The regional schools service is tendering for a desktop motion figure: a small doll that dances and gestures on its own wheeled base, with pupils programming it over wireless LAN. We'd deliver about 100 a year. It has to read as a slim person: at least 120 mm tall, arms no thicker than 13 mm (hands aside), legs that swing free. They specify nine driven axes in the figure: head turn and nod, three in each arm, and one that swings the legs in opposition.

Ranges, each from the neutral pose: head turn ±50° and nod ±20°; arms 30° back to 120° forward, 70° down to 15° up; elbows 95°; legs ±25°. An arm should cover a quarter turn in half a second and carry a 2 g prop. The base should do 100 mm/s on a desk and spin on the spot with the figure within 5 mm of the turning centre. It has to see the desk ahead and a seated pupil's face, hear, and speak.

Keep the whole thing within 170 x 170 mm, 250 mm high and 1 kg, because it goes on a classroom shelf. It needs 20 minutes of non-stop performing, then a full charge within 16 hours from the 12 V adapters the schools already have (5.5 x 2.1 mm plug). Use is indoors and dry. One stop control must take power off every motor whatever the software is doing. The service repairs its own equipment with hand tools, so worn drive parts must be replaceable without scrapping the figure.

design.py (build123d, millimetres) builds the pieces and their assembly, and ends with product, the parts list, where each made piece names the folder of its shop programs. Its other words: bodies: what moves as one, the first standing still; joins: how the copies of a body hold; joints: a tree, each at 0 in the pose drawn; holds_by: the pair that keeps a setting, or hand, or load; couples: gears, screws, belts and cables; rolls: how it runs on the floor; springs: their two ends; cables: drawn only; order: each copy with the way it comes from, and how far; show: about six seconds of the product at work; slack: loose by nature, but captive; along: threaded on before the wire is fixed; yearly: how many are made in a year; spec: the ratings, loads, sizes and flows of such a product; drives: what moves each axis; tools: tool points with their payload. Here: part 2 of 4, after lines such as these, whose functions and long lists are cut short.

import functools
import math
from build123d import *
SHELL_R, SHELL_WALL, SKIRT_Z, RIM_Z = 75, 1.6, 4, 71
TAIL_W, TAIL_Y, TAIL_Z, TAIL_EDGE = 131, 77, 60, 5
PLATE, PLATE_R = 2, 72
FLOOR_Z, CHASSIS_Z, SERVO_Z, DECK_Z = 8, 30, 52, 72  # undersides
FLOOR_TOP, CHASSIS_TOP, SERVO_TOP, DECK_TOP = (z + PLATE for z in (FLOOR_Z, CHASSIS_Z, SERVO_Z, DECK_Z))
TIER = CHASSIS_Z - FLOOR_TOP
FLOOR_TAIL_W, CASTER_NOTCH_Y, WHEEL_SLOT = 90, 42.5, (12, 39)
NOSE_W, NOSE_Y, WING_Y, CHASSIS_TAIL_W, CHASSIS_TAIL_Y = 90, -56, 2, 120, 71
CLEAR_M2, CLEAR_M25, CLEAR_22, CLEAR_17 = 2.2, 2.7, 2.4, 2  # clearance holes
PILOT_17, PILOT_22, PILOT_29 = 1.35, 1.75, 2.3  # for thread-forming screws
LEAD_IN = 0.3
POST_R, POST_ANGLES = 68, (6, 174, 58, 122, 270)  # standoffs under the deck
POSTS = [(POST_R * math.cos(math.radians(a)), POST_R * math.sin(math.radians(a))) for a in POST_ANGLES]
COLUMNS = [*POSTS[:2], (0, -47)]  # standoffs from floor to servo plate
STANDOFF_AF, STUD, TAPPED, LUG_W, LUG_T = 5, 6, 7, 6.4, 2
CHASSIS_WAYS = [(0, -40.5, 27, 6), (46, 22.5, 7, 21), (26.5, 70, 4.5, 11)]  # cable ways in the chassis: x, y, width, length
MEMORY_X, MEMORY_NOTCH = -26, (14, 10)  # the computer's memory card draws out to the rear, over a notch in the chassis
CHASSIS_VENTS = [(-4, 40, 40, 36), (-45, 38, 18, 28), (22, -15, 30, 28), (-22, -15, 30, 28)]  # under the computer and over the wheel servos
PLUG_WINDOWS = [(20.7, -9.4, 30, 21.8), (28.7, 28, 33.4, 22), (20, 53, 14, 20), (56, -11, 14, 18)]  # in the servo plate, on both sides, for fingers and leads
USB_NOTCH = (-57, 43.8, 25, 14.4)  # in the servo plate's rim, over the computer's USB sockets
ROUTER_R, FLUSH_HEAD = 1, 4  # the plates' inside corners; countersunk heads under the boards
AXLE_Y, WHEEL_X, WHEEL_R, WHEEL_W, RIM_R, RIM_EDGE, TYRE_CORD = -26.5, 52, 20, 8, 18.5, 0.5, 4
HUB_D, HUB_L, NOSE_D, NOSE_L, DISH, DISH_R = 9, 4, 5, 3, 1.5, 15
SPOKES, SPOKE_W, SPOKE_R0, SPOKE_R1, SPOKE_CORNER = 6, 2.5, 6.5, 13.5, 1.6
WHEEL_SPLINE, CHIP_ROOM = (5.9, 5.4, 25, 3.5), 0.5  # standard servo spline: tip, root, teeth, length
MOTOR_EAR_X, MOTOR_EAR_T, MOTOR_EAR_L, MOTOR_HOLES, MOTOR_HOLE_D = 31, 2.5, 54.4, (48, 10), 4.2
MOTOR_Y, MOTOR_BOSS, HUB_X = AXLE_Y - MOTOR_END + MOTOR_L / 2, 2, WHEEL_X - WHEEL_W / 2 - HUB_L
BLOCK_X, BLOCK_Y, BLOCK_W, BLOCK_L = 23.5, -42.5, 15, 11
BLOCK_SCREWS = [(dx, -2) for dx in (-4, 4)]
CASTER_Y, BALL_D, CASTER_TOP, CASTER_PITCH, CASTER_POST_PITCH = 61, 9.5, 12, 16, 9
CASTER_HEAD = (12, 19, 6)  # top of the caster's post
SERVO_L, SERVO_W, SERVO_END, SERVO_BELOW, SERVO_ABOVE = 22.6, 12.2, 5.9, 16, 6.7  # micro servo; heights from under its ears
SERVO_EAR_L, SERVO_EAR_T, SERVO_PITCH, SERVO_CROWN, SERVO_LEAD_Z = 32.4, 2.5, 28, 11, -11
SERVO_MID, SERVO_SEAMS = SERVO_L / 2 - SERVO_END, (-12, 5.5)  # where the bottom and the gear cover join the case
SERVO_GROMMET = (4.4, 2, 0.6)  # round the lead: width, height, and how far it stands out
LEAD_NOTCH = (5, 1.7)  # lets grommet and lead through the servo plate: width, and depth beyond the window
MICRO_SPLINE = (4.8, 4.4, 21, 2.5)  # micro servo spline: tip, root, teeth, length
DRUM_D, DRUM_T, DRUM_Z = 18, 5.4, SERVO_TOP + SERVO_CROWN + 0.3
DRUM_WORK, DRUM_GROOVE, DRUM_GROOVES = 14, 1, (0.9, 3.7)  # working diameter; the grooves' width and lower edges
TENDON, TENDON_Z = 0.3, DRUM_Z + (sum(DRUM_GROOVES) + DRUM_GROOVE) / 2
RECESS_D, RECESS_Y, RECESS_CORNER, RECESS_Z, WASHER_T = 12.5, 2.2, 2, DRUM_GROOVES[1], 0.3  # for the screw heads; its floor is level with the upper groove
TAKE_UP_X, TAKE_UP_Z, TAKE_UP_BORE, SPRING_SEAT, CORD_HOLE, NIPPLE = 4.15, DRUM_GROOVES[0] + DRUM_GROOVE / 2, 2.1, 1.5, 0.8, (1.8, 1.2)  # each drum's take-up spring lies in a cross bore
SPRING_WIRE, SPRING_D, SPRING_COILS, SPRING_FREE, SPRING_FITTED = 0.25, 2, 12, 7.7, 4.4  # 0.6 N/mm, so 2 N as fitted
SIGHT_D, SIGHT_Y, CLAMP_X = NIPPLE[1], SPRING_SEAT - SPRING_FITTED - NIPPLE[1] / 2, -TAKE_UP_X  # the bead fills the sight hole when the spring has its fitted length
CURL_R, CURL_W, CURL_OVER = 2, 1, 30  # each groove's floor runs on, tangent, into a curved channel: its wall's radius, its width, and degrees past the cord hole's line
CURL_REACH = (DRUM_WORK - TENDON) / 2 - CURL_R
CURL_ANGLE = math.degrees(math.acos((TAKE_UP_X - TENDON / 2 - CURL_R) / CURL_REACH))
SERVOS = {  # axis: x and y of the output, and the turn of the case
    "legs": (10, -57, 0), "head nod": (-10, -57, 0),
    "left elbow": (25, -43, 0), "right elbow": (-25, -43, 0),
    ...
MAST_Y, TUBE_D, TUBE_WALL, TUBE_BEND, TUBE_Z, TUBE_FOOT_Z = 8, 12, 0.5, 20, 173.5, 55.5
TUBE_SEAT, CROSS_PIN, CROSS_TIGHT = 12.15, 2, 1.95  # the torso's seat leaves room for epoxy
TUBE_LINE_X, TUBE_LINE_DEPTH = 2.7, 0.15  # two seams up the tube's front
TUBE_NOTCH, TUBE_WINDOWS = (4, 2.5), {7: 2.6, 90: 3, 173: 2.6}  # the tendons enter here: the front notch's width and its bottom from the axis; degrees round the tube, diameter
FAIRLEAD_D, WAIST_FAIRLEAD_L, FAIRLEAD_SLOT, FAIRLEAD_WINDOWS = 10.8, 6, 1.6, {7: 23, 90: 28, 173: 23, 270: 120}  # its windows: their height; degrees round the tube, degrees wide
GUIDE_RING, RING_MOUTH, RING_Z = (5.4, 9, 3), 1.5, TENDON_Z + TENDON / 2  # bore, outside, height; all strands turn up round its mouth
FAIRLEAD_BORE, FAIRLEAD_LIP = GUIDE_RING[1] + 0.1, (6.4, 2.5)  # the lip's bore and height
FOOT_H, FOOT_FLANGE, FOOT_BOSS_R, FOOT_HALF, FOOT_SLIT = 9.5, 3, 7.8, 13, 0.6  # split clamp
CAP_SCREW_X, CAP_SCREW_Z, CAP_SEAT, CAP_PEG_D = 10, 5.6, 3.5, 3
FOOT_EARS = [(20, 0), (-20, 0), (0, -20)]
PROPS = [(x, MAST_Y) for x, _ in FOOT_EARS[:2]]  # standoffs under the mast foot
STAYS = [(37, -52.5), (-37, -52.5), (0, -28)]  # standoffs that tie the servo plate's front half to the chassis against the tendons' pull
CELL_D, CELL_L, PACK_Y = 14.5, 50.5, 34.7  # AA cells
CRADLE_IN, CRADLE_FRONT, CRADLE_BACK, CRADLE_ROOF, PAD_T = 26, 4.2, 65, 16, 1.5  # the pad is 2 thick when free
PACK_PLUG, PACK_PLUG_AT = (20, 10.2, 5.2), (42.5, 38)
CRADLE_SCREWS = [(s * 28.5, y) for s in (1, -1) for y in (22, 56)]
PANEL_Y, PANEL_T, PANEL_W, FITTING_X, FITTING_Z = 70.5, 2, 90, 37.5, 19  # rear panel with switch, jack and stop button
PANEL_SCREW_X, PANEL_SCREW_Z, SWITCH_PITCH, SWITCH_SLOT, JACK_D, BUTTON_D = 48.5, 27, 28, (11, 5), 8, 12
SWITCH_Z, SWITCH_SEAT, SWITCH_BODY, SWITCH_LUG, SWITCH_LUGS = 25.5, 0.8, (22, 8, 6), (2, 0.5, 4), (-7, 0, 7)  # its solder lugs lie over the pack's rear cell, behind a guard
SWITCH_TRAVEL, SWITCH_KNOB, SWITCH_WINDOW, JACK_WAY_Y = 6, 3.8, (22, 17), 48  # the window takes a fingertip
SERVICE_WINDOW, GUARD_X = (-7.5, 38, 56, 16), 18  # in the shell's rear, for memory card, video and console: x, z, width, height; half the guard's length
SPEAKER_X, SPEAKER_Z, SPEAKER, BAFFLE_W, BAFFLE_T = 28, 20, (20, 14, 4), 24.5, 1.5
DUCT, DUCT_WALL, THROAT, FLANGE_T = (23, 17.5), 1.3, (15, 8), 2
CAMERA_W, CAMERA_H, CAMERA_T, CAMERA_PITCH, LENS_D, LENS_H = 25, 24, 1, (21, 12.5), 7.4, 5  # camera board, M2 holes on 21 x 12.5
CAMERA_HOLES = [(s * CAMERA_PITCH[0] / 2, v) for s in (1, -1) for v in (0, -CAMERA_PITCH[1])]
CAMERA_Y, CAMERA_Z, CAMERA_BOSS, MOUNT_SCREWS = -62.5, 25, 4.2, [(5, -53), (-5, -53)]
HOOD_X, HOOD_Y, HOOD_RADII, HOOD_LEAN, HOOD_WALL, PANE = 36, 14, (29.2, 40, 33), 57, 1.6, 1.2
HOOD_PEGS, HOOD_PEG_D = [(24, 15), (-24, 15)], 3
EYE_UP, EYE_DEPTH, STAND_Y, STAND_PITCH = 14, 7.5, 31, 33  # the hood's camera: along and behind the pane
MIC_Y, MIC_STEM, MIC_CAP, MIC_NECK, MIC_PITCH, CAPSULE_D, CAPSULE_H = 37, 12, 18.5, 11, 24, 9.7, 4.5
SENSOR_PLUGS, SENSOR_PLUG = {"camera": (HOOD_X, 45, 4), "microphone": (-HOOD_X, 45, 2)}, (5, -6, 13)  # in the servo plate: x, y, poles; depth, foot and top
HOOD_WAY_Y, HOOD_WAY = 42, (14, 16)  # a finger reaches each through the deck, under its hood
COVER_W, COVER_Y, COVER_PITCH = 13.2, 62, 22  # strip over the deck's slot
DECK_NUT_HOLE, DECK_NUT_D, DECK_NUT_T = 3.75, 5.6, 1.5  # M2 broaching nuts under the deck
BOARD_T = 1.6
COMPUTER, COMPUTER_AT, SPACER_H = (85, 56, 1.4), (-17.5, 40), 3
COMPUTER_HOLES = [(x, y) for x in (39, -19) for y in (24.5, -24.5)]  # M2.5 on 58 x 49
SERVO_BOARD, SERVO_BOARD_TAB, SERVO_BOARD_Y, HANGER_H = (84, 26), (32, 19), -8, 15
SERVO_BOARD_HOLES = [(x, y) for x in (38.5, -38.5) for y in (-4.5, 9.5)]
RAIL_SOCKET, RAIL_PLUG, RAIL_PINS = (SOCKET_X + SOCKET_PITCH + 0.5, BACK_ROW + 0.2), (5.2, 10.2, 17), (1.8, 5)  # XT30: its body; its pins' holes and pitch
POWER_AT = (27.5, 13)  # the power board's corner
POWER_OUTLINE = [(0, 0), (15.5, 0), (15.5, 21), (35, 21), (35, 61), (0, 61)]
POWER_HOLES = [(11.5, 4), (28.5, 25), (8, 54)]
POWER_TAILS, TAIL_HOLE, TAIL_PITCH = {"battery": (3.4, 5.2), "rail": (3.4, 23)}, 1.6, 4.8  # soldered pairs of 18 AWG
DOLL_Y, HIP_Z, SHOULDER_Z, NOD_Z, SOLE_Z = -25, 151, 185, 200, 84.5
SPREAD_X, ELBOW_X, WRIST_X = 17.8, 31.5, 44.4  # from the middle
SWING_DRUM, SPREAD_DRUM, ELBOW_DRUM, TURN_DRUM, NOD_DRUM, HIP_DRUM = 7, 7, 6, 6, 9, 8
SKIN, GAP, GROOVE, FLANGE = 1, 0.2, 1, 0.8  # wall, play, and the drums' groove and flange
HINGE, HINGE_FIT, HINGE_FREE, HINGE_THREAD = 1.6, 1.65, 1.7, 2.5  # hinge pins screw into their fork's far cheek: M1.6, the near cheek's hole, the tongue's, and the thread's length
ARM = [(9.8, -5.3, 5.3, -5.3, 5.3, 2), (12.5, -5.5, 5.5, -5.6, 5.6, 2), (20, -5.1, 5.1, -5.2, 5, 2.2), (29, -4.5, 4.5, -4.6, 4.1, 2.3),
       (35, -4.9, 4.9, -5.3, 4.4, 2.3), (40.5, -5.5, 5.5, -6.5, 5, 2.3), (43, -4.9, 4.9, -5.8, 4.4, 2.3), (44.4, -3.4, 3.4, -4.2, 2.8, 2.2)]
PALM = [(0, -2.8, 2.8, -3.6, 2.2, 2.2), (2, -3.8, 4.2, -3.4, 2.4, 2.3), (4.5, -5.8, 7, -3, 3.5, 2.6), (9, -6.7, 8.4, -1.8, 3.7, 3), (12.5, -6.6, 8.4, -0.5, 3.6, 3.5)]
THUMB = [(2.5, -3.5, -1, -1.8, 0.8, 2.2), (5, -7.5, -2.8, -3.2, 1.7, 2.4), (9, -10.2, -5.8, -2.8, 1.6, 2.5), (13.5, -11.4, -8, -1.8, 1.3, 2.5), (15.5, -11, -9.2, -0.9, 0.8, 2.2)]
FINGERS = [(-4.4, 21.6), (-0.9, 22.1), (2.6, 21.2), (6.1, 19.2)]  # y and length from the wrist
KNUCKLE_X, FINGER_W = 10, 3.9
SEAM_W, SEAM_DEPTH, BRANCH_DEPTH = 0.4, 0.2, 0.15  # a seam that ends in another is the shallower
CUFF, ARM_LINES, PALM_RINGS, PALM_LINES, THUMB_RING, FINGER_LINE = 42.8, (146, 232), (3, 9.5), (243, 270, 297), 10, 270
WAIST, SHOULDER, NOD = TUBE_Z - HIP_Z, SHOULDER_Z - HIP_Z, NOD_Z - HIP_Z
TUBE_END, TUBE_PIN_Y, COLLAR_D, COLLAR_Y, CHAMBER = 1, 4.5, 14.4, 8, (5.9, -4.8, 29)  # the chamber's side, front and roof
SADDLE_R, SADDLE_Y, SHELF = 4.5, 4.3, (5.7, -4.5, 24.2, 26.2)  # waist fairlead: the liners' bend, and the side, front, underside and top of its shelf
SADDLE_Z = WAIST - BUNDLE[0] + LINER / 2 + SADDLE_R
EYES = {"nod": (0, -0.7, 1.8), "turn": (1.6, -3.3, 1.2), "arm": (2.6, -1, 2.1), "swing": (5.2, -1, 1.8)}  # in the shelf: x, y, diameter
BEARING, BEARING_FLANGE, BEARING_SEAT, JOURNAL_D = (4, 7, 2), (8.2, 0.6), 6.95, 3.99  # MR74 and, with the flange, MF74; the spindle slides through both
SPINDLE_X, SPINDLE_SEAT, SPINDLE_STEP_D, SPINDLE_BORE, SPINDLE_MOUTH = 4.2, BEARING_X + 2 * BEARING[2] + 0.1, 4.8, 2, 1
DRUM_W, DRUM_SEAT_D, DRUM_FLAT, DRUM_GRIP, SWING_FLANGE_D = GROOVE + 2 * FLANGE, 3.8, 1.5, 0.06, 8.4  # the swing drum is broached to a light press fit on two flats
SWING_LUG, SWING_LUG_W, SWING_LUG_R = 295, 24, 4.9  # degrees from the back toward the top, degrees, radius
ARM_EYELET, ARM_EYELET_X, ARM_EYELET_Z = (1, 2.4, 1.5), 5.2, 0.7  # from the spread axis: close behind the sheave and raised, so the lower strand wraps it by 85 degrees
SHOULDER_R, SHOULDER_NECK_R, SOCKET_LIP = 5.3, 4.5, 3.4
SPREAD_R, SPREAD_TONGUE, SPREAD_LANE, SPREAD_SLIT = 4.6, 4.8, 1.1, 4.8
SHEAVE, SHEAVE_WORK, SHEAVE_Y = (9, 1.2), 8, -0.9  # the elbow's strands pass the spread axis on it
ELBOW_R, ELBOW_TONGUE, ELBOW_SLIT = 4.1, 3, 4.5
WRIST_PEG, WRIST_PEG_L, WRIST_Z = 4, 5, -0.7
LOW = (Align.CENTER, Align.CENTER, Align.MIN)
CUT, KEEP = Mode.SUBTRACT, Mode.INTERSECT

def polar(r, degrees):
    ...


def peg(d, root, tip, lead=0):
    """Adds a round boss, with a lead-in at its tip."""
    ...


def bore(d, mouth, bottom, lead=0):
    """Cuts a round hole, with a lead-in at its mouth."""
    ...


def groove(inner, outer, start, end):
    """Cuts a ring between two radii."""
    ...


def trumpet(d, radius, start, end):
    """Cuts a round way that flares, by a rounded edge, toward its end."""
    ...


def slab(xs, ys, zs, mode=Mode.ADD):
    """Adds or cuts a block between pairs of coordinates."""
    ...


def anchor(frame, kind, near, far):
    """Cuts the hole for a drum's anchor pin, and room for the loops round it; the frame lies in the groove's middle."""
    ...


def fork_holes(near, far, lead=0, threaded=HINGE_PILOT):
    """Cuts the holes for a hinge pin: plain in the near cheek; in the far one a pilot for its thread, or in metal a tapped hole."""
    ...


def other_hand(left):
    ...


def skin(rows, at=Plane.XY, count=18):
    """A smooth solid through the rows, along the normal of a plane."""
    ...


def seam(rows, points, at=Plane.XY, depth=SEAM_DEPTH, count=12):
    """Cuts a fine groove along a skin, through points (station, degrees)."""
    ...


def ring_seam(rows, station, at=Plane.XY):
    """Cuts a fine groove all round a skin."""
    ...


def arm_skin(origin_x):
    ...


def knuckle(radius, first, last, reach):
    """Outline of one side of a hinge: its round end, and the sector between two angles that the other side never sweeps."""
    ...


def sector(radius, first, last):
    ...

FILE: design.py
# ================================================================ doll: arms
def make_shoulder():
    """Turned spindle with a ball that is slotted for the upper arm; origin on the spread axis. The same for both sides, turned over."""
    end, journal, step = (x - SPREAD_X for x in (SPINDLE_X, SPINDLE_X + DRUM_W, SPINDLE_SEAT))
    neck, floor = (-math.sqrt(SHOULDER_R ** 2 - SHOULDER_NECK_R ** 2), SHOULDER_NECK_R), -SPREAD_R - GAP
    with BuildPart() as shoulder:
        with BuildSketch():
            with BuildLine():
                Polyline(neck, (step + GAP, SHOULDER_R), (step + GAP, SPINDLE_STEP_D / 2), (step, SPINDLE_STEP_D / 2), (step, JOURNAL_D / 2), (journal + 0.1, JOURNAL_D / 2),
                         (journal, DRUM_SEAT_D / 2), (end + GAP, DRUM_SEAT_D / 2), (end, DRUM_SEAT_D / 2 - GAP), (end, 0), (SHOULDER_R, 0))
                ThreePointArc((SHOULDER_R, 0), (0, SHOULDER_R), neck)
            make_face()
        revolve(axis=Axis.X)
        slab((floor, 10), (-SPREAD_TONGUE / 2 - GAP, SPREAD_TONGUE / 2 + GAP), (-10, 10), CUT)
        for s in (1, -1):  # flats for the swing drum
            slab((end, journal), (-5, 5), (s * DRUM_FLAT, s * 5), CUT)
        trumpet(SPINDLE_BORE, SPINDLE_MOUTH, (end, 0, 0), (floor, 0, 0))
        fork_holes((0, 7, 0), (0, -7, 0), threaded=HINGE)
    return shoulder.part


def swing_drum_hole():
    with BuildSketch() as hole:
        Circle((DRUM_SEAT_D - DRUM_GRIP) / 2)
        Rectangle(DRUM_SEAT_D, 2 * DRUM_FLAT - DRUM_GRIP, mode=KEEP)
    return hole.sketch


def make_swing_drum():
    """Pushed on the shoulder's flats, with a lead-in on each face; the lugs on its flanges stop the swing. Origin in its middle"""
    with BuildPart() as drum:
        with BuildSketch(Plane.YZ):
            Circle(SWING_FLANGE_D / 2)
            add(sector(SWING_LUG_R, SWING_LUG - SWING_LUG_W / 2, SWING_LUG + SWING_LUG_W / 2))
        extrude(amount=DRUM_W / 2, both=True)
        groove((SWING_DRUM - TENDON) / 2, SWING_LUG_R + 1, (-GROOVE / 2, 0, 0), (GROOVE / 2, 0, 0))
        with BuildSketch(Plane.YZ):
            add(swing_drum_hole())
        extrude(amount=DRUM_W / 2, both=True, mode=CUT)
        ends = drum.faces().sort_by(Axis.X)
        chamfer([edge for end in (ends[0], ends[-1]) for edge in end.inner_wires()[0].edges()], LEAD_IN)
        anchor(Plane.YZ, "swing", DRUM_W / 2, -DRUM_W / 2)
    return drum.part


@functools.cache
def make_left_upper_arm():
    """Tongue with the spread drum and the sheave's slit at the shoulder, fork at the elbow; origin on the spread axis."""
    length, tongue, eyelet_end = ELBOW_X - SPREAD_X, SPREAD_TONGUE / 2, ARM_EYELET_X + ARM_EYELET[2]
    with BuildPart() as socket:  # room for the shoulder's ball beside the tongue
        Sphere(SHOULDER_R + GAP, rotation=(0, 0, 180))
        slab((-10, SOCKET_LIP), (-10, 10), (-10, 10))
        slab((-10, 10), (-tongue, tongue), (-10, 10), CUT)
    with BuildPart() as arm:
        add(arm_skin(SPREAD_X))
        for degrees in ARM_LINES:
            seam(ARM, [(x, degrees) for x in (SPREAD_X + 3, ELBOW_X + 4)], Plane.YZ.offset(-SPREAD_X))
        with BuildSketch(Plane.XZ):
            add(knuckle(SPREAD_R, -50, 56, 30))
        extrude(amount=10, both=True, mode=KEEP)
        with BuildSketch():
            with Locations((length, 0)):
                add(knuckle(ELBOW_R, 52, 214, 30))
        extrude(amount=10, both=True, mode=KEEP)
        add(socket.part, mode=CUT)
        with BuildSketch():
            with Locations((length, 0)):
                Circle(ELBOW_R + GAP)
                with Locations((2.4, 0)):
                    Rectangle(10, 20)
            with Locations((eyelet_end + GAP, -0.4)):  # the elbow's strands fan out from the eyelet
                Rectangle(5, 4.8, align=(Align.MIN, Align.CENTER))
        extrude(amount=ELBOW_TONGUE / 2 + GAP, both=True, mode=CUT)
        # two straight slits: behind round the spread drum, in front for the sheave; then the eyelet's seat
        with BuildSketch(Plane.XZ.offset(-SPREAD_LANE)):
            Rectangle(2 * SPREAD_SLIT, 20)
            Circle((SPREAD_DRUM - TENDON) / 2, mode=CUT)
        extrude(amount=GROOVE / 2, both=True, mode=CUT)
        slab((-10, SPREAD_SLIT), (SHEAVE_Y - SHEAVE[1] / 2 - 0.1, SHEAVE_Y + SHEAVE[1] / 2 + 0.1), (-10, 10), CUT)
        bore(ARM_EYELET[1] + 0.1, (length + ELBOW_R + 1, SHEAVE_Y, ARM_EYELET_Z), (eyelet_end, SHEAVE_Y, ARM_EYELET_Z))
        bore(ARM_EYELET[1] - 0.05, (eyelet_end, SHEAVE_Y, ARM_EYELET_Z), (ARM_EYELET_X, SHEAVE_Y, ARM_EYELET_Z), 0.1)  # a press fit
        slab((SPREAD_SLIT, ARM_EYELET_X), (SHEAVE_Y - SHEAVE[1] / 2 - 0.1, SHEAVE_Y + SHEAVE[1] / 2 + 0.1), (ARM_EYELET_Z - 1.5, ARM_EYELET_Z + 1.5), CUT)
        anchor(Plane.XZ.offset(-SPREAD_LANE), "spread", -DRUM_W / 2, SPREAD_LANE + tongue)
        bore(HINGE_FREE, (0, tongue, 0), (0, -tongue, 0), GAP)
        fork_holes((length, 0, 7), (length, 0, -7))
    return arm.part


def make_right_upper_arm():
    return other_hand(make_left_upper_arm())


def wrist_key(d):
    """Round with a flat that clocks the hand."""
    with BuildSketch() as key:
        Circle(d / 2)
        with Locations((0, d * 0.85)):
            Rectangle(d, d, mode=CUT)
    return key.sketch


@functools.cache
def make_left_forearm():
    """Tongue with the elbow drum, flared cuff and wrist socket; origin on the elbow axis."""
    length = WRIST_X - ELBOW_X
    with BuildPart() as arm:
        add(arm_skin(ELBOW_X))
        ring_seam(ARM, CUFF, Plane.YZ.offset(-ELBOW_X))
        for degrees in ARM_LINES:
            seam(ARM, [(x, degrees) for x in (ELBOW_X + 2, CUFF)], Plane.YZ.offset(-ELBOW_X), BRANCH_DEPTH)
        with BuildSketch():
            add(knuckle(ELBOW_R, -34, 50, 30))
        extrude(amount=10, both=True, mode=KEEP)
        for s in (1, -1):
            bore(2 * (ELBOW_R + GAP), (0, 0, s * 8), (0, 0, s * ELBOW_TONGUE / 2))
        with BuildSketch():  # a straight slit round the drum
            Rectangle(2 * ELBOW_SLIT, 20)
            Circle((ELBOW_DRUM - TENDON) / 2, mode=CUT)
        extrude(amount=GROOVE / 2, both=True, mode=CUT)
        anchor(Plane.XY, "elbow", ELBOW_TONGUE / 2, -ELBOW_TONGUE / 2)
        bore(HINGE_FREE, (0, 0, ELBOW_TONGUE / 2), (0, 0, -ELBOW_TONGUE / 2), GAP)
        with BuildSketch(Plane.YZ.offset(length)):
            with Locations((0, WRIST_Z)):
                add(wrist_key(WRIST_PEG + GAP))
        extrude(amount=-(WRIST_PEG_L + 0.5), mode=CUT)
        bore(WRIST_PEG + 0.1, (length, 0, WRIST_Z), (length - 0.5, 0, WRIST_Z), LEAD_IN)
    return arm.part


def make_right_forearm():
    return other_hand(make_left_forearm())


@functools.cache
def make_left_hand():
    """Open hand, palm down; origin at the wrist."""
    with BuildPart() as thumb:
        add(skin(THUMB, Plane.YZ, 10))
        ring_seam(THUMB, THUMB_RING, Plane.YZ)
    with BuildPart() as hand:
        add(skin(PALM, Plane.YZ, 12))
        for x in PALM_RINGS:
            ring_seam(PALM, x, Plane.YZ)
        for degrees in PALM_LINES:
            seam(PALM, [(x, degrees) for x in PALM_RINGS], Plane.YZ, BRANCH_DEPTH)
        add(thumb.part)
        for y, tip in FINGERS:
            a, b = y - FINGER_W / 2, y + FINGER_W / 2
            finger = [(KNUCKLE_X, a, b, -0.4, 3.3, 2.5), (tip - 4, a, b, 0.6, 3.4, 2.5), (tip - 1.2, a + 0.4, b - 0.4, 1, 3.3, 2.3), (tip, a + 1.3, b - 1.3, 1.7, 2.8, 2)]
            add(skin(finger, Plane.YZ, 10))
            seam(finger, [(x, FINGER_LINE) for x in (PALM[-1][0] + SEAM_W, tip - 1.2)], Plane.YZ, BRANCH_DEPTH)
        with BuildSketch(Plane.YZ):
            with Locations((0, WRIST_Z)):
                add(wrist_key(WRIST_PEG))
        extrude(amount=-WRIST_PEG_L)
        chamfer(hand.faces().sort_by(Axis.X)[0].edges(), LEAD_IN)
    return hand.part


def make_right_hand():
    return other_hand(make_left_hand())


# ================================================================ base: shell, plates and hoods
def make_shell():
    """Round skirt with a squared tail; origin on the desk."""
    with BuildPart() as room:
        with Locations((0, 0, SKIRT_Z - 1)):
            Box(TAIL_W - 2 * SHELL_WALL, TAIL_Y - SHELL_WALL, TAIL_Z - SHELL_WALL - SKIRT_Z + 1, align=(Align.CENTER, Align.MIN, Align.MIN))
        fillet(room.edges().filter_by(lambda e: e.center().Z > SKIRT_Z and e.center().Y > 1), TAIL_EDGE - SHELL_WALL)
        Cylinder(SHELL_R - SHELL_WALL, DECK_Z, rotation=(0, 0, 90), align=LOW)
    with BuildPart() as shell:
        with Locations((0, 0, SKIRT_Z)):
            Box(TAIL_W, TAIL_Y, TAIL_Z - SKIRT_Z, align=(Align.CENTER, Align.MIN, Align.MIN))
        fillet(shell.edges().filter_by(lambda e: e.center().Z > SKIRT_Z + 1 and e.center().Y > 1), TAIL_EDGE)
        with Locations((0, 0, SKIRT_Z)):
            Cylinder(SHELL_R, RIM_Z - SKIRT_Z, rotation=(0, 0, 90), align=LOW)
        add(room.part, mode=CUT)
        # lugs that the deck screws clamp on the standoffs
        with BuildSketch(Plane.XY.offset(DECK_Z - LUG_T)) as lugs:
            for at, angle in zip(POSTS, POST_ANGLES):
                with Locations(Location((*at, 0), angle)):
                    Circle(LUG_W / 2)
                    Rectangle(SHELL_R - POST_R - 1, LUG_W, align=(Align.MIN, Align.CENTER))
        extrude(amount=RIM_Z - DECK_Z + LUG_T)
        with BuildSketch(Plane.XY.offset(RIM_Z)):
            add(lugs.sketch_local)
            Circle(SHELL_R - 1, mode=KEEP)
        extrude(amount=DECK_Z - RIM_Z)
        for angle in POST_ANGLES:  # a corbel under each
            with BuildSketch(Plane.XZ.rotated((0, 0, angle))):
                Polygon((POST_R + LUG_W / 2, DECK_Z - LUG_T), (SHELL_R - 1, DECK_Z - LUG_T - 6), (SHELL_R - 1, DECK_Z - LUG_T), align=None)
            extrude(amount=LUG_W / 2, both=True)
        for x, y in POSTS:
            bore(CLEAR_M25 + GAP, (x, y, DECK_Z), (x, y, DECK_Z - LUG_T))
        # ports in front of the speakers and the lens, windows for the rear fittings and the computer's rear edge
        with BuildSketch(Plane.XZ):
            with Locations((SPEAKER_X, SPEAKER_Z), (-SPEAKER_X, SPEAKER_Z)):
                SlotOverall(DUCT[0] - 2 * DUCT_WALL, DUCT[1] - 2 * DUCT_WALL)
            with Locations((0, CAMERA_Z)):
                Circle(LENS_D / 2 + 0.5)
        extrude(amount=SHELL_R + 1, mode=CUT)
        with BuildSketch(Plane.XZ):
            with Locations((0, SWITCH_Z)):
                RectangleRounded(*SWITCH_WINDOW, 4)
            with Locations(SERVICE_WINDOW[:2]):
                RectangleRounded(*SERVICE_WINDOW[2:], 4)
            with Locations((FITTING_X, FITTING_Z)):
                Circle(BUTTON_D / 2 + 2)
            with Locations((-FITTING_X, FITTING_Z)):
                Circle(JACK_D / 2 + 2)
        extrude(amount=-TAIL_Y - 1, mode=CUT)
    return shell.part


def both_sides(places):
    return [(s * x, y) for x, y in places for s in (1, -1)]


def block_screws():
    return both_sides([(BLOCK_X + x, BLOCK_Y + y) for x, y in BLOCK_SCREWS])


def caster_post_screws():
    return both_sides([(WHEEL_X, CASTER_Y + s * CASTER_POST_PITCH / 2) for s in (1, -1)])


def flush_screws():
    return caster_post_screws() + CRADLE_SCREWS


def moved(places, by):
    return [(x + by[0], y + by[1]) for x, y in places]


def make_floor_plate():
    with BuildPart() as plate:
        with BuildSketch() as outline:
            Circle(PLATE_R)
            with Locations((0, CASTER_NOTCH_Y)):
                Rectangle(2 * SHELL_R, SHELL_R, align=(Align.CENTER, Align.MIN), mode=CUT)
            Rectangle(FLOOR_TAIL_W, PLATE_R, align=(Align.CENTER, Align.MIN))
            with Locations(*both_sides([(WHEEL_X, AXLE_Y)])):
                Rectangle(*WHEEL_SLOT, mode=CUT)
            fillet(outline.vertices(), ROUTER_R)
            with Locations(*COLUMNS):
                Circle(CLEAR_M25 / 2, mode=CUT)
            with Locations(*CRADLE_SCREWS):
                Circle(CLEAR_22 / 2, mode=CUT)
        extrude(amount=PLATE)
    return plate.part


def make_chassis_plate():
    with BuildPart() as plate:
        with BuildSketch() as outline:
            Circle(PLATE_R)
            with Locations((0, WING_Y)):
                Rectangle(2 * SHELL_R, CHASSIS_TAIL_Y - WING_Y, align=(Align.CENTER, Align.MIN), mode=KEEP)
                Rectangle(CHASSIS_TAIL_W, CHASSIS_TAIL_Y - WING_Y, align=(Align.CENTER, Align.MIN))
                Rectangle(NOSE_W, WING_Y - NOSE_Y, align=(Align.CENTER, Align.MAX))
            fillet(outline.vertices(), ROUTER_R)
            for x, y, w, length in [*CHASSIS_WAYS, *CHASSIS_VENTS, (MEMORY_X, CHASSIS_TAIL_Y, *MEMORY_NOTCH)]:
                with Locations((x, y)):
                    RectangleRounded(w, length, 2, mode=CUT)
            with Locations(*COLUMNS, *PROPS, *STAYS, *moved(COMPUTER_HOLES, COMPUTER_AT), *moved(POWER_HOLES, POWER_AT)):
                Circle(CLEAR_M25 / 2, mode=CUT)
            with Locations(*block_screws()):
                Circle(CLEAR_22 / 2, mode=CUT)
            with Locations(*MOUNT_SCREWS):
                Circle(CLEAR_M2 / 2, mode=CUT)
        extrude(amount=PLATE)
        with Locations(Pos(0, 0, PLATE)), Locations(*flush_screws()):
            CounterSinkHole(CLEAR_22 / 2, FLUSH_HEAD / 2, counter_sink_angle=90)
    return plate.part


def servo_place(name, z=SERVO_TOP):
    x, y, turn = SERVOS[name]
    return Location((x, y, z), turn)


def sensor_plug_length(poles):
    return 2 * poles + 3


def servo_window():
    """For a micro servo, about its middle; at the lead's end a notch runs on into the screw hole."""
    half, (wide, deep) = SERVO_L / 2 + GAP, LEAD_NOTCH
    with BuildSketch() as window:
        RectangleRounded(SERVO_W + 2 * GAP, 2 * half, ROUTER_R)
        with Locations((0, -half)):
            RectangleRounded(wide, 2 * deep, ROUTER_R)
        SlotCenterPoint((0, -half), (0, -SERVO_PITCH / 2), CLEAR_M2)
        with Locations((0, SERVO_PITCH / 2)):
            Circle(CLEAR_M2 / 2)
    return window.sketch


def make_servo_plate():
    window = servo_window()
    with BuildPart() as plate:
        with BuildSketch():
            Circle(PLATE_R)
            with Locations(*(servo_place(name, 0) * Pos(0, SERVO_MID) for name in SERVOS)):
                add(window, mode=CUT)
            with Locations(*POSTS, COLUMNS[2], *STAYS, *moved(FOOT_EARS, (0, MAST_Y)), *moved(SERVO_BOARD_HOLES, (0, SERVO_BOARD_Y))):
                Circle(CLEAR_M25 / 2, mode=CUT)
            for x, y, w, length in PLUG_WINDOWS:
                with Locations(*both_sides([(x, y)])):
                    RectangleRounded(w, length, 2, mode=CUT)
            with Locations(USB_NOTCH[:2]):
                RectangleRounded(*USB_NOTCH[2:], ROUTER_R, mode=CUT)
            for x, y, poles in SENSOR_PLUGS.values():
                with Locations((x, y)):
                    RectangleRounded(sensor_plug_length(poles) + GAP, SENSOR_PLUG[0] + GAP, ROUTER_R, mode=CUT)
        extrude(amount=PLATE)
    return plate.part

def deck_nuts():
    return [(x + s * pitch / 2, y) for x, y, pitch in ((HOOD_X, STAND_Y, STAND_PITCH), (-HOOD_X, MIC_Y, MIC_PITCH), (0, COVER_Y, COVER_PITCH)) for s in (1, -1)]


def make_deck():
    """Slides on from the front."""
    with BuildPart() as plate:
        with BuildSketch() as outline:
            Circle(PLATE_R)
            with Locations((0, MAST_Y)):
                Circle(TUBE_D / 2 + GAP, mode=CUT)
                Rectangle(TUBE_D + 2 * GAP, PLATE_R, align=(Align.CENTER, Align.MIN), mode=CUT)
            fillet(outline.vertices().group_by(Axis.Y)[-1], 2)
            with Locations(*POSTS):
                Circle(CLEAR_M25 / 2, mode=CUT)
            with Locations(*both_sides(moved(HOOD_PEGS, (HOOD_X, HOOD_Y)))):
                Circle(HOOD_PEG_D / 2 + 0.1, mode=CUT)
            with Locations((HOOD_X, HOOD_Y + 8.5)):  # the camera's lower edge
                RectangleRounded(CAMERA_W + 2, 4.4, ROUTER_R, mode=CUT)
            with Locations(*both_sides([(HOOD_X, HOOD_WAY_Y)])):
                RectangleRounded(*HOOD_WAY, 3, mode=CUT)
            with Locations(*deck_nuts()):
                Circle(DECK_NUT_HOLE / 2, mode=CUT)
        extrude(amount=PLATE)
    return plate.part


def make_slot_cover():
    """Closes the deck behind the tube; origin as the deck's"""
    with BuildPart() as cover:
        with BuildSketch():
            with Locations((0, MAST_Y + 4)):
                Rectangle(COVER_W, PLATE_R, align=(Align.CENTER, Align.MIN))
            with Locations((0, COVER_Y)):
                SlotCenterToCenter(COVER_PITCH, 7)
            Circle(PLATE_R, mode=KEEP)
            with Locations((0, MAST_Y)):
                Circle(TUBE_D / 2 + GAP, mode=CUT)
            with Locations(*deck_nuts()[4:]):
                Circle(CLEAR_M2 / 2, mode=CUT)
        extrude(amount=PLATE)
    return cover.part


def pane_plane(depth=0):
    """The hood's leaning front, or a plane behind it; its y runs up the slope and its z looks out."""
    return Plane.XY.rotated((HOOD_LEAN, 0, 0)).offset(-depth)


def dome(wall, pane):
    """A wedge of an ellipsoid between the deck and the pane, less a wall."""
    with BuildPart() as wedge:
        Sphere(1, rotation=(0, 0, -90))
        scale(by=tuple(r - wall for r in HOOD_RADII))
        split(bisect_by=Plane.XY)
        split(bisect_by=pane_plane(pane), keep=Keep.BOTTOM)
    return wedge.part


def hood(sound_holes):
    """A dome, closed in front by a pane; origin at the middle of the pane's foot."""
    with BuildPart() as room:
        add(dome(HOOD_WALL, PANE))
        with Locations(*HOOD_PEGS):
            Cylinder(HOOD_PEG_D / 2 + 1, 2 * PLATE, mode=CUT)
    with BuildPart() as cover:
        add(dome(0, 0))
        # rear lug for its screw, and two pegs
        lug = POSTS[2][1] - HOOD_Y
        with BuildSketch():
            with Locations((0, lug - 3)):
                SlotCenterToCenter(6, LUG_W, rotation=90)
        extrude(amount=LUG_T)
        add(room.part, mode=CUT)
        bore(CLEAR_M25 + GAP, (0, lug, LUG_T), (0, lug, 0))
        for x, y in HOOD_PEGS:
            peg(HOOD_PEG_D, (x, y, 0), (x, y, -PLATE + GAP), LEAD_IN)
        with BuildSketch(pane_plane()):
            if sound_holes:
                with Locations((0, 23)):
                    with PolarLocations(2.8, 5, 90):
                        Circle(0.8)
            else:  # the lens looks out through a hole
                with Locations((0, EYE_UP)):
                    Circle(LENS_D / 2 + 0.5)
        extrude(amount=-PANE, mode=CUT)
    return cover.part


def make_camera_hood():
    return hood(False)


def make_microphone_hood():
    return hood(True)


# ================================================================ base: mast and drums
def mast_path():
    corners = (0, 0, 0), (0, 0, TUBE_Z - TUBE_FOOT_Z), (0, DOLL_Y + TUBE_END - MAST_Y, TUBE_Z - TUBE_FOOT_Z)
    with BuildLine() as path:
        FilletPolyline(*corners, radius=TUBE_BEND)
    return path.wire()


def tube_line():
    """The bottom of a seam's vee."""
    return TUBE_LINE_X, TUBE_LINE_DEPTH - math.sqrt((TUBE_D / 2) ** 2 - TUBE_LINE_X ** 2)


def make_support_tube():
    """Origin at its foot. Two seams run up its front; they end at the bend"""
    window, key, top, reach = TENDON_Z - TUBE_FOOT_Z, SERVO_TOP + CAP_SCREW_Z - TUBE_FOOT_Z, TUBE_Z - TUBE_FOOT_Z, DOLL_Y + TUBE_PIN_Y - MAST_Y
    path = mast_path()
    with BuildPart() as tube:
        with BuildSketch():
            Circle(TUBE_D / 2)
            Circle(TUBE_D / 2 - TUBE_WALL, mode=CUT)
        sweep(path=path)
        chamfer([max(end.edges(), key=lambda e: e.length) for end in tube.faces().filter_by(GeomType.PLANE)], LEAD_IN)
        with BuildSketch(Plane.XY.offset(DECK_Z - TUBE_FOOT_Z)):
            with Locations(*both_sides([tube_line()])):
                Polygon((0, 0), (-1, -1), (1, -1), align=None)
        extrude(amount=TUBE_Z - TUBE_BEND - DECK_Z, mode=CUT)
        with BuildSketch(Plane.YZ):
            with Locations((-TUBE_NOTCH[1], window)):
                SlotOverall(TUBE_D, TUBE_NOTCH[0], align=(Align.MAX, Align.CENTER))
        extrude(amount=TUBE_D, both=True, mode=CUT)
        for angle, d in TUBE_WINDOWS.items():
            bore(d, (*polar(TUBE_D, angle), window), (0, 0, window))
        bore(CAP_PEG_D, (0, TUBE_D, key), (0, 0, key))
        bore(CROSS_PIN, (TUBE_D, reach, top), (-TUBE_D, reach, top))
    return tube.part


def guide_angle(name):
    """The way from the mast to a servo."""
    return math.degrees(math.atan2(SERVOS[name][1] - MAST_Y, SERVOS[name][0]))


def clamp_half(side):
    """Outline of the mast's clamp in front of the slit (side -1) or behind it."""
    with BuildSketch() as outline:
        Circle(FOOT_BOSS_R)
        Rectangle(2 * FOOT_HALF, 2 * (CAP_SEAT if side > 0 else TUBE_D / 2))
        with Locations((0, side * (TUBE_D + FOOT_SLIT / 2))):
            Rectangle(4 * TUBE_D, 2 * TUBE_D, mode=KEEP)
    return outline.sketch


def make_mast_foot():
    """Front half of a split clamp on three ears. It ends below the tube's windows, so the strung doll goes in and out whole"""
    floor = TUBE_FOOT_Z - SERVO_TOP
    with BuildPart() as foot:
        with BuildSketch():
            for x, y in FOOT_EARS:
                SlotCenterPoint((x / 2, y / 2), (x, y), 8)
            Circle(FOOT_BOSS_R)
        extrude(amount=FOOT_FLANGE)
        slab((-FOOT_HALF - GAP, FOOT_HALF + GAP), (-FOOT_SLIT / 2, TUBE_D), (floor, FOOT_H), CUT)
        extrude(clamp_half(-1), amount=FOOT_H, dir=(0, 0, 1))
        with BuildSketch(Plane.YZ):  # rib to the front ear
            Polygon((FOOT_EARS[2][1] + 3.5, FOOT_FLANGE), (-TUBE_D / 2, FOOT_FLANGE), (-TUBE_D / 2, FOOT_H), align=None)
        extrude(amount=1.5, both=True)
        bore(TUBE_D, (0, 0, FOOT_H), (0, 0, 0), LEAD_IN)  # right through: the fairlead's rim stands on the servo plate
        for s in (1, -1):
            bore(PILOT_29, (s * CAP_SCREW_X, -FOOT_SLIT / 2, CAP_SCREW_Z), (s * CAP_SCREW_X, -TUBE_D / 2, CAP_SCREW_Z), LEAD_IN)
        with Locations(*FOOT_EARS):
            Hole(CLEAR_M25 / 2)
    return foot.part


def make_mast_cap():
    """Back half of the clamp; its peg clocks the tube. Origin as the foot's"""
    floor = TUBE_FOOT_Z - SERVO_TOP + GAP
    with BuildPart() as cap:
        extrude(Pos(0, 0, floor) * clamp_half(1), amount=FOOT_H - floor, dir=(0, 0, 1))
        bore(TUBE_D, (0, 0, FOOT_H), (0, 0, floor), LEAD_IN)
        peg(CAP_PEG_D - 0.1, (0, TUBE_D / 2 + 1, CAP_SCREW_Z), (0, FAIRLEAD_BORE / 2, CAP_SCREW_Z), LEAD_IN)
        for s in (1, -1):
            bore(3.1, (s * CAP_SCREW_X, CAP_SEAT, CAP_SCREW_Z), (s * CAP_SCREW_X, 0, CAP_SCREW_Z))
    return cap.part


def make_foot_fairlead():
    """Sleeve in the tube's foot. The strands draw the guide ring up against its lip, and its rim up against the tube's end; its windows keep them off the tube's edges.
    It isn't glued, and slips out when the ring is worn. Origin as the tube's"""
    window, key, seat = (z - TUBE_FOOT_Z for z in (TENDON_Z, SERVO_TOP + CAP_SCREW_Z, RING_Z + GUIDE_RING[2]))
    top, foot = seat + FAIRLEAD_LIP[1], SERVO_TOP - TUBE_FOOT_Z
    with BuildPart() as sleeve:
        peg(FAIRLEAD_D, (0, 0, foot), (0, 0, top), LEAD_IN)
        peg(TUBE_D - GAP, (0, 0, foot), (0, 0, 0))
        bore(FAIRLEAD_BORE, (0, 0, foot), (0, 0, seat), GAP)
        bore(FAIRLEAD_LIP[0], (0, 0, top), (0, 0, seat), 1.2)
        with BuildSketch(Plane.XY.offset(window)):
            for angle, wide in FAIRLEAD_WINDOWS.items():
                add(sector(TUBE_D / 2, angle - wide / 2, angle + wide / 2))
            Circle(GUIDE_RING[0] / 2, mode=CUT)
        extrude(amount=FAIRLEAD_SLOT / 2, both=True, mode=CUT)
        bore(CAP_PEG_D + GAP, (0, TUBE_D, key), (0, 0, key))
    return sleeve.part


def make_waist_fairlead():
    """Plug in the tube's upper end, held by the cross pin: a saddle that the liners bend round, and a shelf in whose eyes they are potted.
    It draws out with them when they are worn. Origin as the frame's"""
    (side, front, under, top), back = SHELF, TUBE_END + WAIST_FAIRLEAD_L
    with BuildPart() as plug:
        peg(FAIRLEAD_D, (0, SADDLE_Y - SADDLE_R - 1, WAIST), (0, back, WAIST), LEAD_IN)
        with BuildSketch(Plane.YZ) as saddle:
            with Locations((SADDLE_Y - SADDLE_R, SADDLE_Z - SADDLE_R)):
                Rectangle(2 * TUBE_D, 2 * TUBE_D, align=(Align.MIN, Align.MIN))
            fillet(saddle.vertices().sort_by_distance((0, 0, 0))[0], SADDLE_R)
        extrude(amount=TUBE_D, both=True, mode=KEEP)
        slab((-side, side), (front, TUBE_END), (top, top + 3), CUT)
        slab((-side, side), (front, TUBE_END), (under, top))
        for x, y, d in EYES.values():
            for at in {x, -x}:
                bore(d, (at, y, top), (at, y, under - 1))
        bore(CROSS_PIN + 0.1, (TUBE_D, TUBE_PIN_Y, WAIST), (-TUBE_D, TUBE_PIN_Y, WAIST))
    return plug.part


def spline_points(spline, grow=0):
    tip, root, teeth, _ = spline
    return [polar((root if k % 2 else tip) / 2 + grow, 180 * k / teeth) for k in range(2 * teeth)]


def spline_socket(spline, z):
    """Cuts a servo spline upward from z, with room for the broach's chips behind it."""
    bore(spline[1], (0, 0, z), (0, 0, z + spline[3] + CHIP_ROOM))
    with BuildSketch(Plane.XY.offset(z)) as teeth:
        Polygon(*spline_points(spline), align=None)
    extrude(teeth.sketch, amount=spline[3], mode=CUT)


CURL = polar(CURL_REACH, CURL_ANGLE)  # centre of the lower channel's curve; the upper one is its mirror image
CORD_HOLE_END = CURL[1] + polar(CURL_R + CURL_W / 2, -CURL_OVER)[1]


def drum_channels():
    """Middle lines of the channels: from the lower groove to the cord hole, and from the upper one to the clamp."""
    (x, y), r = CURL, CURL_R + CURL_W / 2
    with BuildLine() as lower:
        CenterArc((x, y), r, CURL_ANGLE, -CURL_ANGLE - CURL_OVER)
    with BuildLine() as upper:
        curve = CenterArc((-x, y), r, 180 - CURL_ANGLE, CURL_ANGLE)
        Line(curve @ 1, (-x - r, RECESS_Y - CURL_W))
    return lower.wire(), upper.wire()


def drum_recess():
    with BuildSketch() as recess:
        Circle(RECESS_D / 2)
        with Locations((0, RECESS_Y)):
            Rectangle(DRUM_D, DRUM_D, align=(Align.CENTER, Align.MIN), mode=CUT)
        fillet(recess.vertices().group_by(Axis.Y)[-1], RECESS_CORNER)
    return recess.sketch


def make_drum():
    """Two-groove tendon drum with sunk screws. Each strand leaves its groove round a curved wall, with no edge: the upper one for the clamp, the lower one for the take-up spring."""
    with BuildPart() as drum:
        Cylinder(DRUM_D / 2, DRUM_T, align=LOW)
        chamfer(drum.edges().filter_by(GeomType.CIRCLE), GAP)
        for z in DRUM_GROOVES:
            groove((DRUM_WORK - TENDON) / 2, DRUM_D, (0, 0, z), (0, 0, z + DRUM_GROOVE))
        lower, upper = drum_channels()
        with BuildSketch():
            SlotArc(lower, CURL_W)
        extrude(amount=DRUM_GROOVES[0] + DRUM_GROOVE, dir=(0, 0, 1), mode=CUT)
        with BuildSketch(Plane.XY.offset(RECESS_Z)):
            add(drum_recess())
            SlotArc(upper, CURL_W)
        extrude(amount=DRUM_T - RECESS_Z, dir=(0, 0, 1), mode=CUT)
        spline_socket(MICRO_SPLINE, 0)
        Hole(CLEAR_M2 / 2)
        with Locations((CLAMP_X, 0)):
            Hole(0.8)
        bore(TAKE_UP_BORE, (TAKE_UP_X, -DRUM_D / 2, TAKE_UP_Z), (TAKE_UP_X, SPRING_SEAT, TAKE_UP_Z))
        bore(CORD_HOLE, (TAKE_UP_X, SPRING_SEAT, TAKE_UP_Z), (TAKE_UP_X, CORD_HOLE_END, TAKE_UP_Z))
        bore(SIGHT_D, (TAKE_UP_X, SIGHT_Y, RECESS_Z), (TAKE_UP_X, SIGHT_Y, TAKE_UP_Z))
    return drum.part


def make_take_up_spring():
    """Keeps a loop of tendon taut: it gives 3.3 mm before it is slack, and is solid 0.9 mm shorter than fitted"""
    with BuildPart() as spring:
        Cylinder(SPRING_D / 2, SPRING_FITTED, align=LOW)
        Hole(SPRING_D / 2 - SPRING_WIRE)
    return spring.part


# ================================================================ base: running gear
def spoke_window():
    """One window of the wheel, about the x axis."""
    with BuildSketch() as window:
        Circle(SPOKE_R1)
        Circle(SPOKE_R0, mode=CUT)
        with Locations((SPOKE_W / 2 / math.sin(math.pi / SPOKES), 0)):
            Polygon((0, 0), polar(WHEEL_R, -180 / SPOKES), polar(WHEEL_R, 180 / SPOKES), align=None, mode=KEEP)
        fillet(window.vertices(), SPOKE_CORNER)
    return window.sketch


def make_wheel():
    """Origin in the middle of the tyre, +z outward."""
    half, hub_end = WHEEL_W / 2, -WHEEL_W / 2 - HUB_L
    with BuildPart() as wheel:
        with BuildSketch(Plane.XZ):
            Polygon((0, hub_end), (HUB_D / 2, hub_end), (HUB_D / 2, -half), (RIM_R - RIM_EDGE, -half), (RIM_R, RIM_EDGE - half), (RIM_R, half - RIM_EDGE),
                    (RIM_R - RIM_EDGE, half), (NOSE_D / 2, half), (NOSE_D / 2, half + NOSE_L), (0, half + NOSE_L), align=None)
            with Locations((WHEEL_R - TYRE_CORD / 2, 0)):  # seat that stretches the 30 x 4 O-ring by 7 %
                Circle(TYRE_CORD / 2, mode=CUT)
                Rectangle(TYRE_CORD, TYRE_CORD, align=(Align.MIN, Align.CENTER), mode=CUT)
        revolve(axis=Axis.Z)
        groove(HUB_D / 2, DISH_R, (0, 0, half), (0, 0, half - DISH))
        with BuildSketch():
            with PolarLocations(0, SPOKES):
                add(spoke_window())
        extrude(amount=half, both=True, mode=CUT)
        bore(CLEAR_M25, (0, 0, hub_end), (0, 0, half + NOSE_L))
        spline_socket(WHEEL_SPLINE, hub_end)
    return wheel.part


def make_motor_block():
    """Carries a wheel servo's front ear; origin in its middle. The same for both sides, turned over."""
    ear_y = MOTOR_Y - MOTOR_HOLES[0] / 2 - BLOCK_Y
    with BuildPart() as block:
        Box(BLOCK_W, BLOCK_L, TIER)
        chamfer(block.edges().filter_by(Axis.Z), 0.5)
        for s in (1, -1):
            bore(PILOT_29, (BLOCK_W / 2, ear_y, s * MOTOR_HOLES[1] / 2), (-BLOCK_W / 2, ear_y, s * MOTOR_HOLES[1] / 2), LEAD_IN)
            for x, y in BLOCK_SCREWS:
                bore(PILOT_22, (x, y, s * TIER / 2), (x, y, 0), LEAD_IN)
    return block.part


def make_caster_post():
    """Hangs a caster under the chassis, and takes a screw of the rear panel on either side; origin on the caster."""
    height, (wide, long, high) = CHASSIS_Z - CASTER_TOP, CASTER_HEAD
    with BuildPart() as post:
        with BuildSketch():
            SlotCenterToCenter(CASTER_PITCH, 5.5, rotation=90)
        extrude(amount=height - high)
        with BuildSketch(Plane.XY.offset(height)):
            RectangleRounded(wide, long, 0.5)
        extrude(amount=-high)
        for s in (1, -1):
            bore(PILOT_22, (0, s * CASTER_PITCH / 2, 0), (0, s * CASTER_PITCH / 2, 8), LEAD_IN)
            bore(PILOT_22, (0, s * CASTER_POST_PITCH / 2, height), (0, s * CASTER_POST_PITCH / 2, 0), LEAD_IN)
            bore(PILOT_22, *((s * (WHEEL_X - PANEL_SCREW_X), y, PANEL_SCREW_Z - CASTER_TOP) for y in (long / 2, long / 2 - 8)), LEAD_IN)
    return post.part


# ================================================================ base: cradle, rear panel, horns and mounts
def make_battery_cradle():
    """Open below; its pegs take the wheel servos' rear ears. Origin on the floor plate, under the shell's centre."""
    half, cell = 2 * CELL_D + 2 * GAP, PACK_Y + 1.5 * CELL_D
    with BuildPart() as cradle:
        slab((-MOTOR_EAR_X, MOTOR_EAR_X), (CRADLE_FRONT, CRADLE_BACK), (0, TIER))
        slab((-CRADLE_IN, CRADLE_IN), (CRADLE_FRONT, CRADLE_BACK), (CRADLE_ROOF + 1.4, TIER), CUT)
        slab((-CRADLE_IN, CRADLE_IN), (PACK_Y - half, PACK_Y + half), (0, CRADLE_ROOF), CUT)
        slab((-GUARD_X, CRADLE_IN - 1.5), (PACK_Y + half - 6, CRADLE_BACK), (0, TIER), CUT)  # room for the main switch, and for a driver on the card's screw
        with BuildSketch(Plane.YZ):  # the guard curves over the rear cell, under the switch's lugs
            with Locations((cell, CELL_D / 2)):
                for reach, mode in ((CRADLE_BACK - cell, Mode.ADD), (PACK_Y + half - cell, CUT)):
                    Circle(reach, mode=mode)
                    Rectangle(reach, CELL_D / 2, align=(Align.MIN, Align.MAX), mode=mode)
            with Locations((cell, 0)):
                Rectangle(CELL_D, TIER, align=(Align.MIN, Align.MIN), mode=KEEP)
        extrude(amount=GUARD_X, both=True)
        slab((-GUARD_X, GUARD_X), (cell, PACK_Y + half - 6), (CELL_D + 0.6, CRADLE_ROOF))
        for s in (1, -1):
            for z in (TIER / 2 - MOTOR_HOLES[1] / 2, TIER / 2 + MOTOR_HOLES[1] / 2):
                y = MOTOR_Y + MOTOR_HOLES[0] / 2
                peg(MOTOR_HOLE_D - GAP, (s * MOTOR_EAR_X, y, z), (s * (MOTOR_EAR_X + MOTOR_EAR_T + 0.5), y, z), 0.5)
        with BuildSketch():  # the roof is open beside the pad
            with Locations((0, PACK_Y - 22), (0, PACK_Y + 14)):
                RectangleRounded(44, 9, 3)
        extrude(amount=TIER, mode=CUT)
        with BuildSketch(Plane.YZ):  # windows in the cheeks
            with Locations((PACK_Y + 2.5, 6.5)):
                RectangleRounded(21, 9, 3)
        extrude(amount=MOTOR_EAR_X, both=True, mode=CUT)
        slab((CRADLE_IN, MOTOR_EAR_X), (PACK_PLUG_AT[1] - 4, PACK_PLUG_AT[1] + 4), (0, CELL_D - 4), CUT)  # notch for the pack's lead
        bore(5, (-MOTOR_EAR_X, JACK_WAY_Y, TIER), (MOTOR_EAR_X, JACK_WAY_Y, TIER))  # and for the jack's
        for x, y in CRADLE_SCREWS:
            bore(PILOT_22, (x, y, TIER), (x, y, 0), LEAD_IN)
    return cradle.part


def make_rear_panel():
    """Carries jack, switch and stop button; origin in the middle of its inner face, level with jack and button."""
    low, top = FLOOR_TOP + GAP - FITTING_Z, CHASSIS_Z - FITTING_Z
    with BuildPart() as panel:
        slab((-PANEL_W / 2, PANEL_W / 2), (0, PANEL_T), (low, top))
        fillet(panel.edges().filter_by(Axis.Y).group_by(Axis.Z)[0], 2)
        # ears that are screwed to the caster posts, and feet that bear on the cradle when the button is pressed or the charger plugged in
        slab((-WHEEL_X, WHEEL_X), (0, PANEL_T), (top - CASTER_HEAD[2] + GAP, top))
        for s in (1, -1):
            slab((s * (CRADLE_IN - 1), s * (CRADLE_IN + 2)), (CRADLE_BACK + GAP - PANEL_Y, 0), (low, low + 3))
        slab((-SWITCH_PITCH / 2 - 3, SWITCH_PITCH / 2 + 3), (0, SWITCH_SEAT), (SWITCH_Z - SWITCH_BODY[1] / 2 - GAP - FITTING_Z, top), CUT)
        with BuildSketch(Plane.XZ):
            with Locations(*both_sides([(PANEL_SCREW_X, PANEL_SCREW_Z - FITTING_Z)])):
                Circle(CLEAR_22 / 2)
            with Locations((0, SWITCH_Z - FITTING_Z)):
                Rectangle(*SWITCH_SLOT)
                with GridLocations(SWITCH_PITCH, 0, 2, 1):
                    Circle(CLEAR_M2 / 2)
            with Locations((FITTING_X, 0)):
                Circle(BUTTON_D / 2 + 0.1)
            with Locations((-FITTING_X, 0)):
                Circle(JACK_D / 2 + 0.1)
        extrude(amount=-PANEL_T, mode=CUT)
    return panel.part


@functools.cache
def make_left_speaker_horn():
    """Baffle with an oval duct that ends at the shell; origin behind the baffle, on the speaker's axis."""
    low, shelf = FLOOR_TOP + GAP - SPEAKER_Z, CHASSIS_TOP - SPEAKER_Z
    screws = moved(BLOCK_SCREWS, (BLOCK_X - SPEAKER_X, BLOCK_Y - NOSE_Y))
    with BuildPart() as horn:
        with BuildSketch(Plane.XZ):
            SlotOverall(*DUCT)
            SlotOverall(DUCT[0] - 2 * DUCT_WALL, DUCT[1] - 2 * DUCT_WALL, mode=CUT)
        extrude(amount=20)
        with Locations((-SPEAKER_X, -NOSE_Y, 0)):
            Cylinder(PLATE_R + 0.3, 2 * DUCT[1], mode=KEEP)
        slab((-BAFFLE_W / 2, BAFFLE_W / 2), (-BAFFLE_T, 0), (low, shelf + FLANGE_T))
        slab((-BAFFLE_W / 2, screws[1][0] + 3), (0, screws[1][1] + 3), (shelf, shelf + FLANGE_T))
        with BuildSketch(Plane.XZ):  # rim round the speaker
            SlotOverall(SPEAKER[0] + 2.6, SPEAKER[1] + 2.6)
            SlotOverall(SPEAKER[0] + GAP, SPEAKER[1] + GAP, mode=CUT)
        extrude(amount=-2.5)
        with BuildSketch(Plane.XZ):
            SlotOverall(*THROAT)
        extrude(amount=BAFFLE_T, mode=CUT)
        for x, y in screws:
            bore(CLEAR_22, (x, y, shelf + FLANGE_T), (x, y, shelf))
    return horn.part


def make_right_speaker_horn():
    return other_hand(make_left_speaker_horn())


def make_camera_mount():
    """Hangs the front camera on the chassis; origin behind it, on the lens axis"""
    shelf = CHASSIS_TOP - CAMERA_Z
    with BuildPart() as mount:
        slab((-13, 13), (-2, 0), (FLOOR_TOP + GAP - CAMERA_Z, shelf + FLANGE_T))
        slab((-8, 8), (0, 5.5), (shelf, shelf + FLANGE_T))
        for x, z in CAMERA_HOLES:
            peg(CAMERA_BOSS, (x, -2, z), (x, CAMERA_Y - NOSE_Y, z))
            bore(PILOT_17, (x, CAMERA_Y - NOSE_Y, z), (x, 0, z), GAP)
        bore(9, (0, -2, -CAMERA_PITCH[1] / 2), (0, 0, -CAMERA_PITCH[1] / 2))
        for x, y in MOUNT_SCREWS:
            bore(CLEAR_M2, (x, y - NOSE_Y, shelf + FLANGE_T), (x, y - NOSE_Y, shelf))
    return mount.part


def make_camera_stand():
    """Holds the second camera parallel to the hood's pane; origin as the hood's"""
    top = EYE_UP + CAMERA_PITCH[1]
    with BuildPart() as stand:
        with BuildSketch(pane_plane(EYE_DEPTH + 2.5)):
            with Locations((0, top + CAMERA_BOSS / 2)):
                RectangleRounded(CAMERA_PITCH[0] + CAMERA_BOSS + GAP, 26, CAMERA_BOSS / 2 - GAP, align=(Align.CENTER, Align.MAX))
            with Locations((0, EYE_UP + CAMERA_PITCH[1] / 2)):
                Circle(4.5, mode=CUT)
        extrude(amount=-2)
        split(bisect_by=Plane.XY)
        with BuildSketch():
            with Locations((0, STAND_Y - HOOD_Y)):
                SlotCenterToCenter(STAND_PITCH, 6)
        extrude(amount=FLANGE_T)
        for x, v in CAMERA_HOLES:
            face, back = (pane_plane(depth).from_local_coords((x, EYE_UP - v, 0)) for depth in (EYE_DEPTH, EYE_DEPTH + 4.5))
            peg(CAMERA_BOSS - GAP, back, face)
            bore(PILOT_17, face, back, GAP)
        for s in (1, -1):
            bore(CLEAR_M2, (s * STAND_PITCH / 2, STAND_Y - HOOD_Y, FLANGE_T), (s * STAND_PITCH / 2, STAND_Y - HOOD_Y, 0))
    return stand.part


def make_microphone_stand():
    """Mushroom with a pierced cap; the capsule goes up its stem."""
    with BuildPart() as stand:
        with Locations((0, 0, MIC_NECK)):
            Sphere(MIC_CAP / 2, arc_size1=0, align=(Align.CENTER, Align.CENTER, Align.MIN))
        Cylinder(MIC_STEM / 2, MIC_NECK, align=LOW)
        with BuildSketch():  # foot
            SlotCenterToCenter(MIC_PITCH, 6)
        extrude(amount=FLANGE_T)
        bore(CAPSULE_D + 0.1, (0, 0, 0), (0, 0, MIC_NECK + CAPSULE_H), LEAD_IN)
        with BuildSketch(Plane.XY.offset(MIC_NECK)):
            Circle(0.8)
            with PolarLocations(3, 6):
                Circle(0.8)
        extrude(amount=MIC_CAP, mode=CUT)
        for s in (1, -1):
            bore(CLEAR_M2, (s * MIC_PITCH / 2, 0, FLANGE_T), (s * MIC_PITCH / 2, 0, 0))
    return stand.part


def make_servo_board():
    with BuildPart() as board:
        with BuildSketch() as outline:
            Rectangle(*SERVO_BOARD)
            Rectangle(*SERVO_BOARD_TAB, align=(Align.CENTER, Align.MIN))
            fillet(outline.vertices(), 1.5)
            with Locations(*SERVO_BOARD_HOLES):
                Circle(CLEAR_M25 / 2, mode=CUT)
            with Locations(RAIL_SOCKET), GridLocations(0, RAIL_PINS[1], 1, 2):
                Circle(RAIL_PINS[0] / 2, mode=CUT)
        extrude(amount=BOARD_T)
    return board.part


def make_power_board():
    with BuildPart() as board:
        with BuildSketch() as outline:
            Polygon(*POWER_OUTLINE, align=None)
            fillet(outline.vertices(), 1.5)
            with Locations(*POWER_HOLES):
                Circle(CLEAR_M25 / 2, mode=CUT)
            with Locations(*POWER_TAILS.values()), GridLocations(0, TAIL_PITCH, 1, 2):
                Circle(TAIL_HOLE / 2, mode=CUT)
        extrude(amount=BOARD_T)
    return board.part


# ================================================================ bought units
def make_servo_case():
    """Micro servo; origin under its ears, on the output axis."""
    with BuildPart() as case:
        slab((-SERVO_W / 2, SERVO_W / 2), (-SERVO_END, SERVO_L - SERVO_END), (-SERVO_BELOW, SERVO_ABOVE))
        fillet(case.edges().filter_by(Axis.Z), 0.6)
        for z in SERVO_SEAMS:
            with BuildSketch(Plane.XY.offset(z)):
                with Locations((0, SERVO_MID)):
                    Rectangle(SERVO_W + 1, SERVO_L + 1)
                    RectangleRounded(SERVO_W - GAP, SERVO_L - GAP, 0.5, mode=CUT)
            extrude(amount=GAP, mode=CUT)
        with BuildSketch():
            with Locations((0, SERVO_MID)):
                RectangleRounded(SERVO_W, SERVO_EAR_L, 1)
                with GridLocations(0, SERVO_PITCH, 1, 2):
                    Circle(CLEAR_M2 / 2, mode=CUT)
        extrude(amount=SERVO_EAR_T)
        with BuildSketch(Plane.XY.offset(SERVO_ABOVE)):
            Circle(SERVO_END - 0.1)
            with Locations((0, SERVO_END)):
                Circle(2.8)
        extrude(amount=SERVO_CROWN - SERVO_ABOVE)
        with BuildSketch(Plane.XZ.offset(SERVO_END)):
            with Locations((0, SERVO_LEAD_Z)):
                SlotOverall(*SERVO_GROMMET[:2])
        extrude(amount=SERVO_GROMMET[2])
        bore(MICRO_SPLINE[0] + 0.1, (0, 0, SERVO_CROWN), (0, 0, SERVO_CROWN - 6))
        bore(MICRO_SPLINE[0] + 3, (0, 0, SERVO_CROWN - 4), (0, 0, SERVO_CROWN - 6))
    return case.part


def make_servo_shaft(spline, face, screw):
    """A servo's output, its spline starting at z = 0, face above the case, tapped for the centre screw."""
    tip, root, _, length = spline
    with BuildPart() as shaft:
        peg(tip, (0, 0, -face - 5), (0, 0, -GAP))
        peg(tip + 2.8, (0, 0, -face - 5.95), (0, 0, -face - 4.05))
        with BuildSketch(Plane.XY.offset(-GAP)):
            Polygon(*spline_points(spline, -0.02), align=None)
        extrude(amount=length + 0.1)
        peg(root - 0.2, (0, 0, 0), (0, 0, length + CHIP_ROOM), LEAD_IN)
        bore(screw, (0, 0, length + CHIP_ROOM), (0, 0, length + CHIP_ROOM - TAPPED))
    return shaft.part
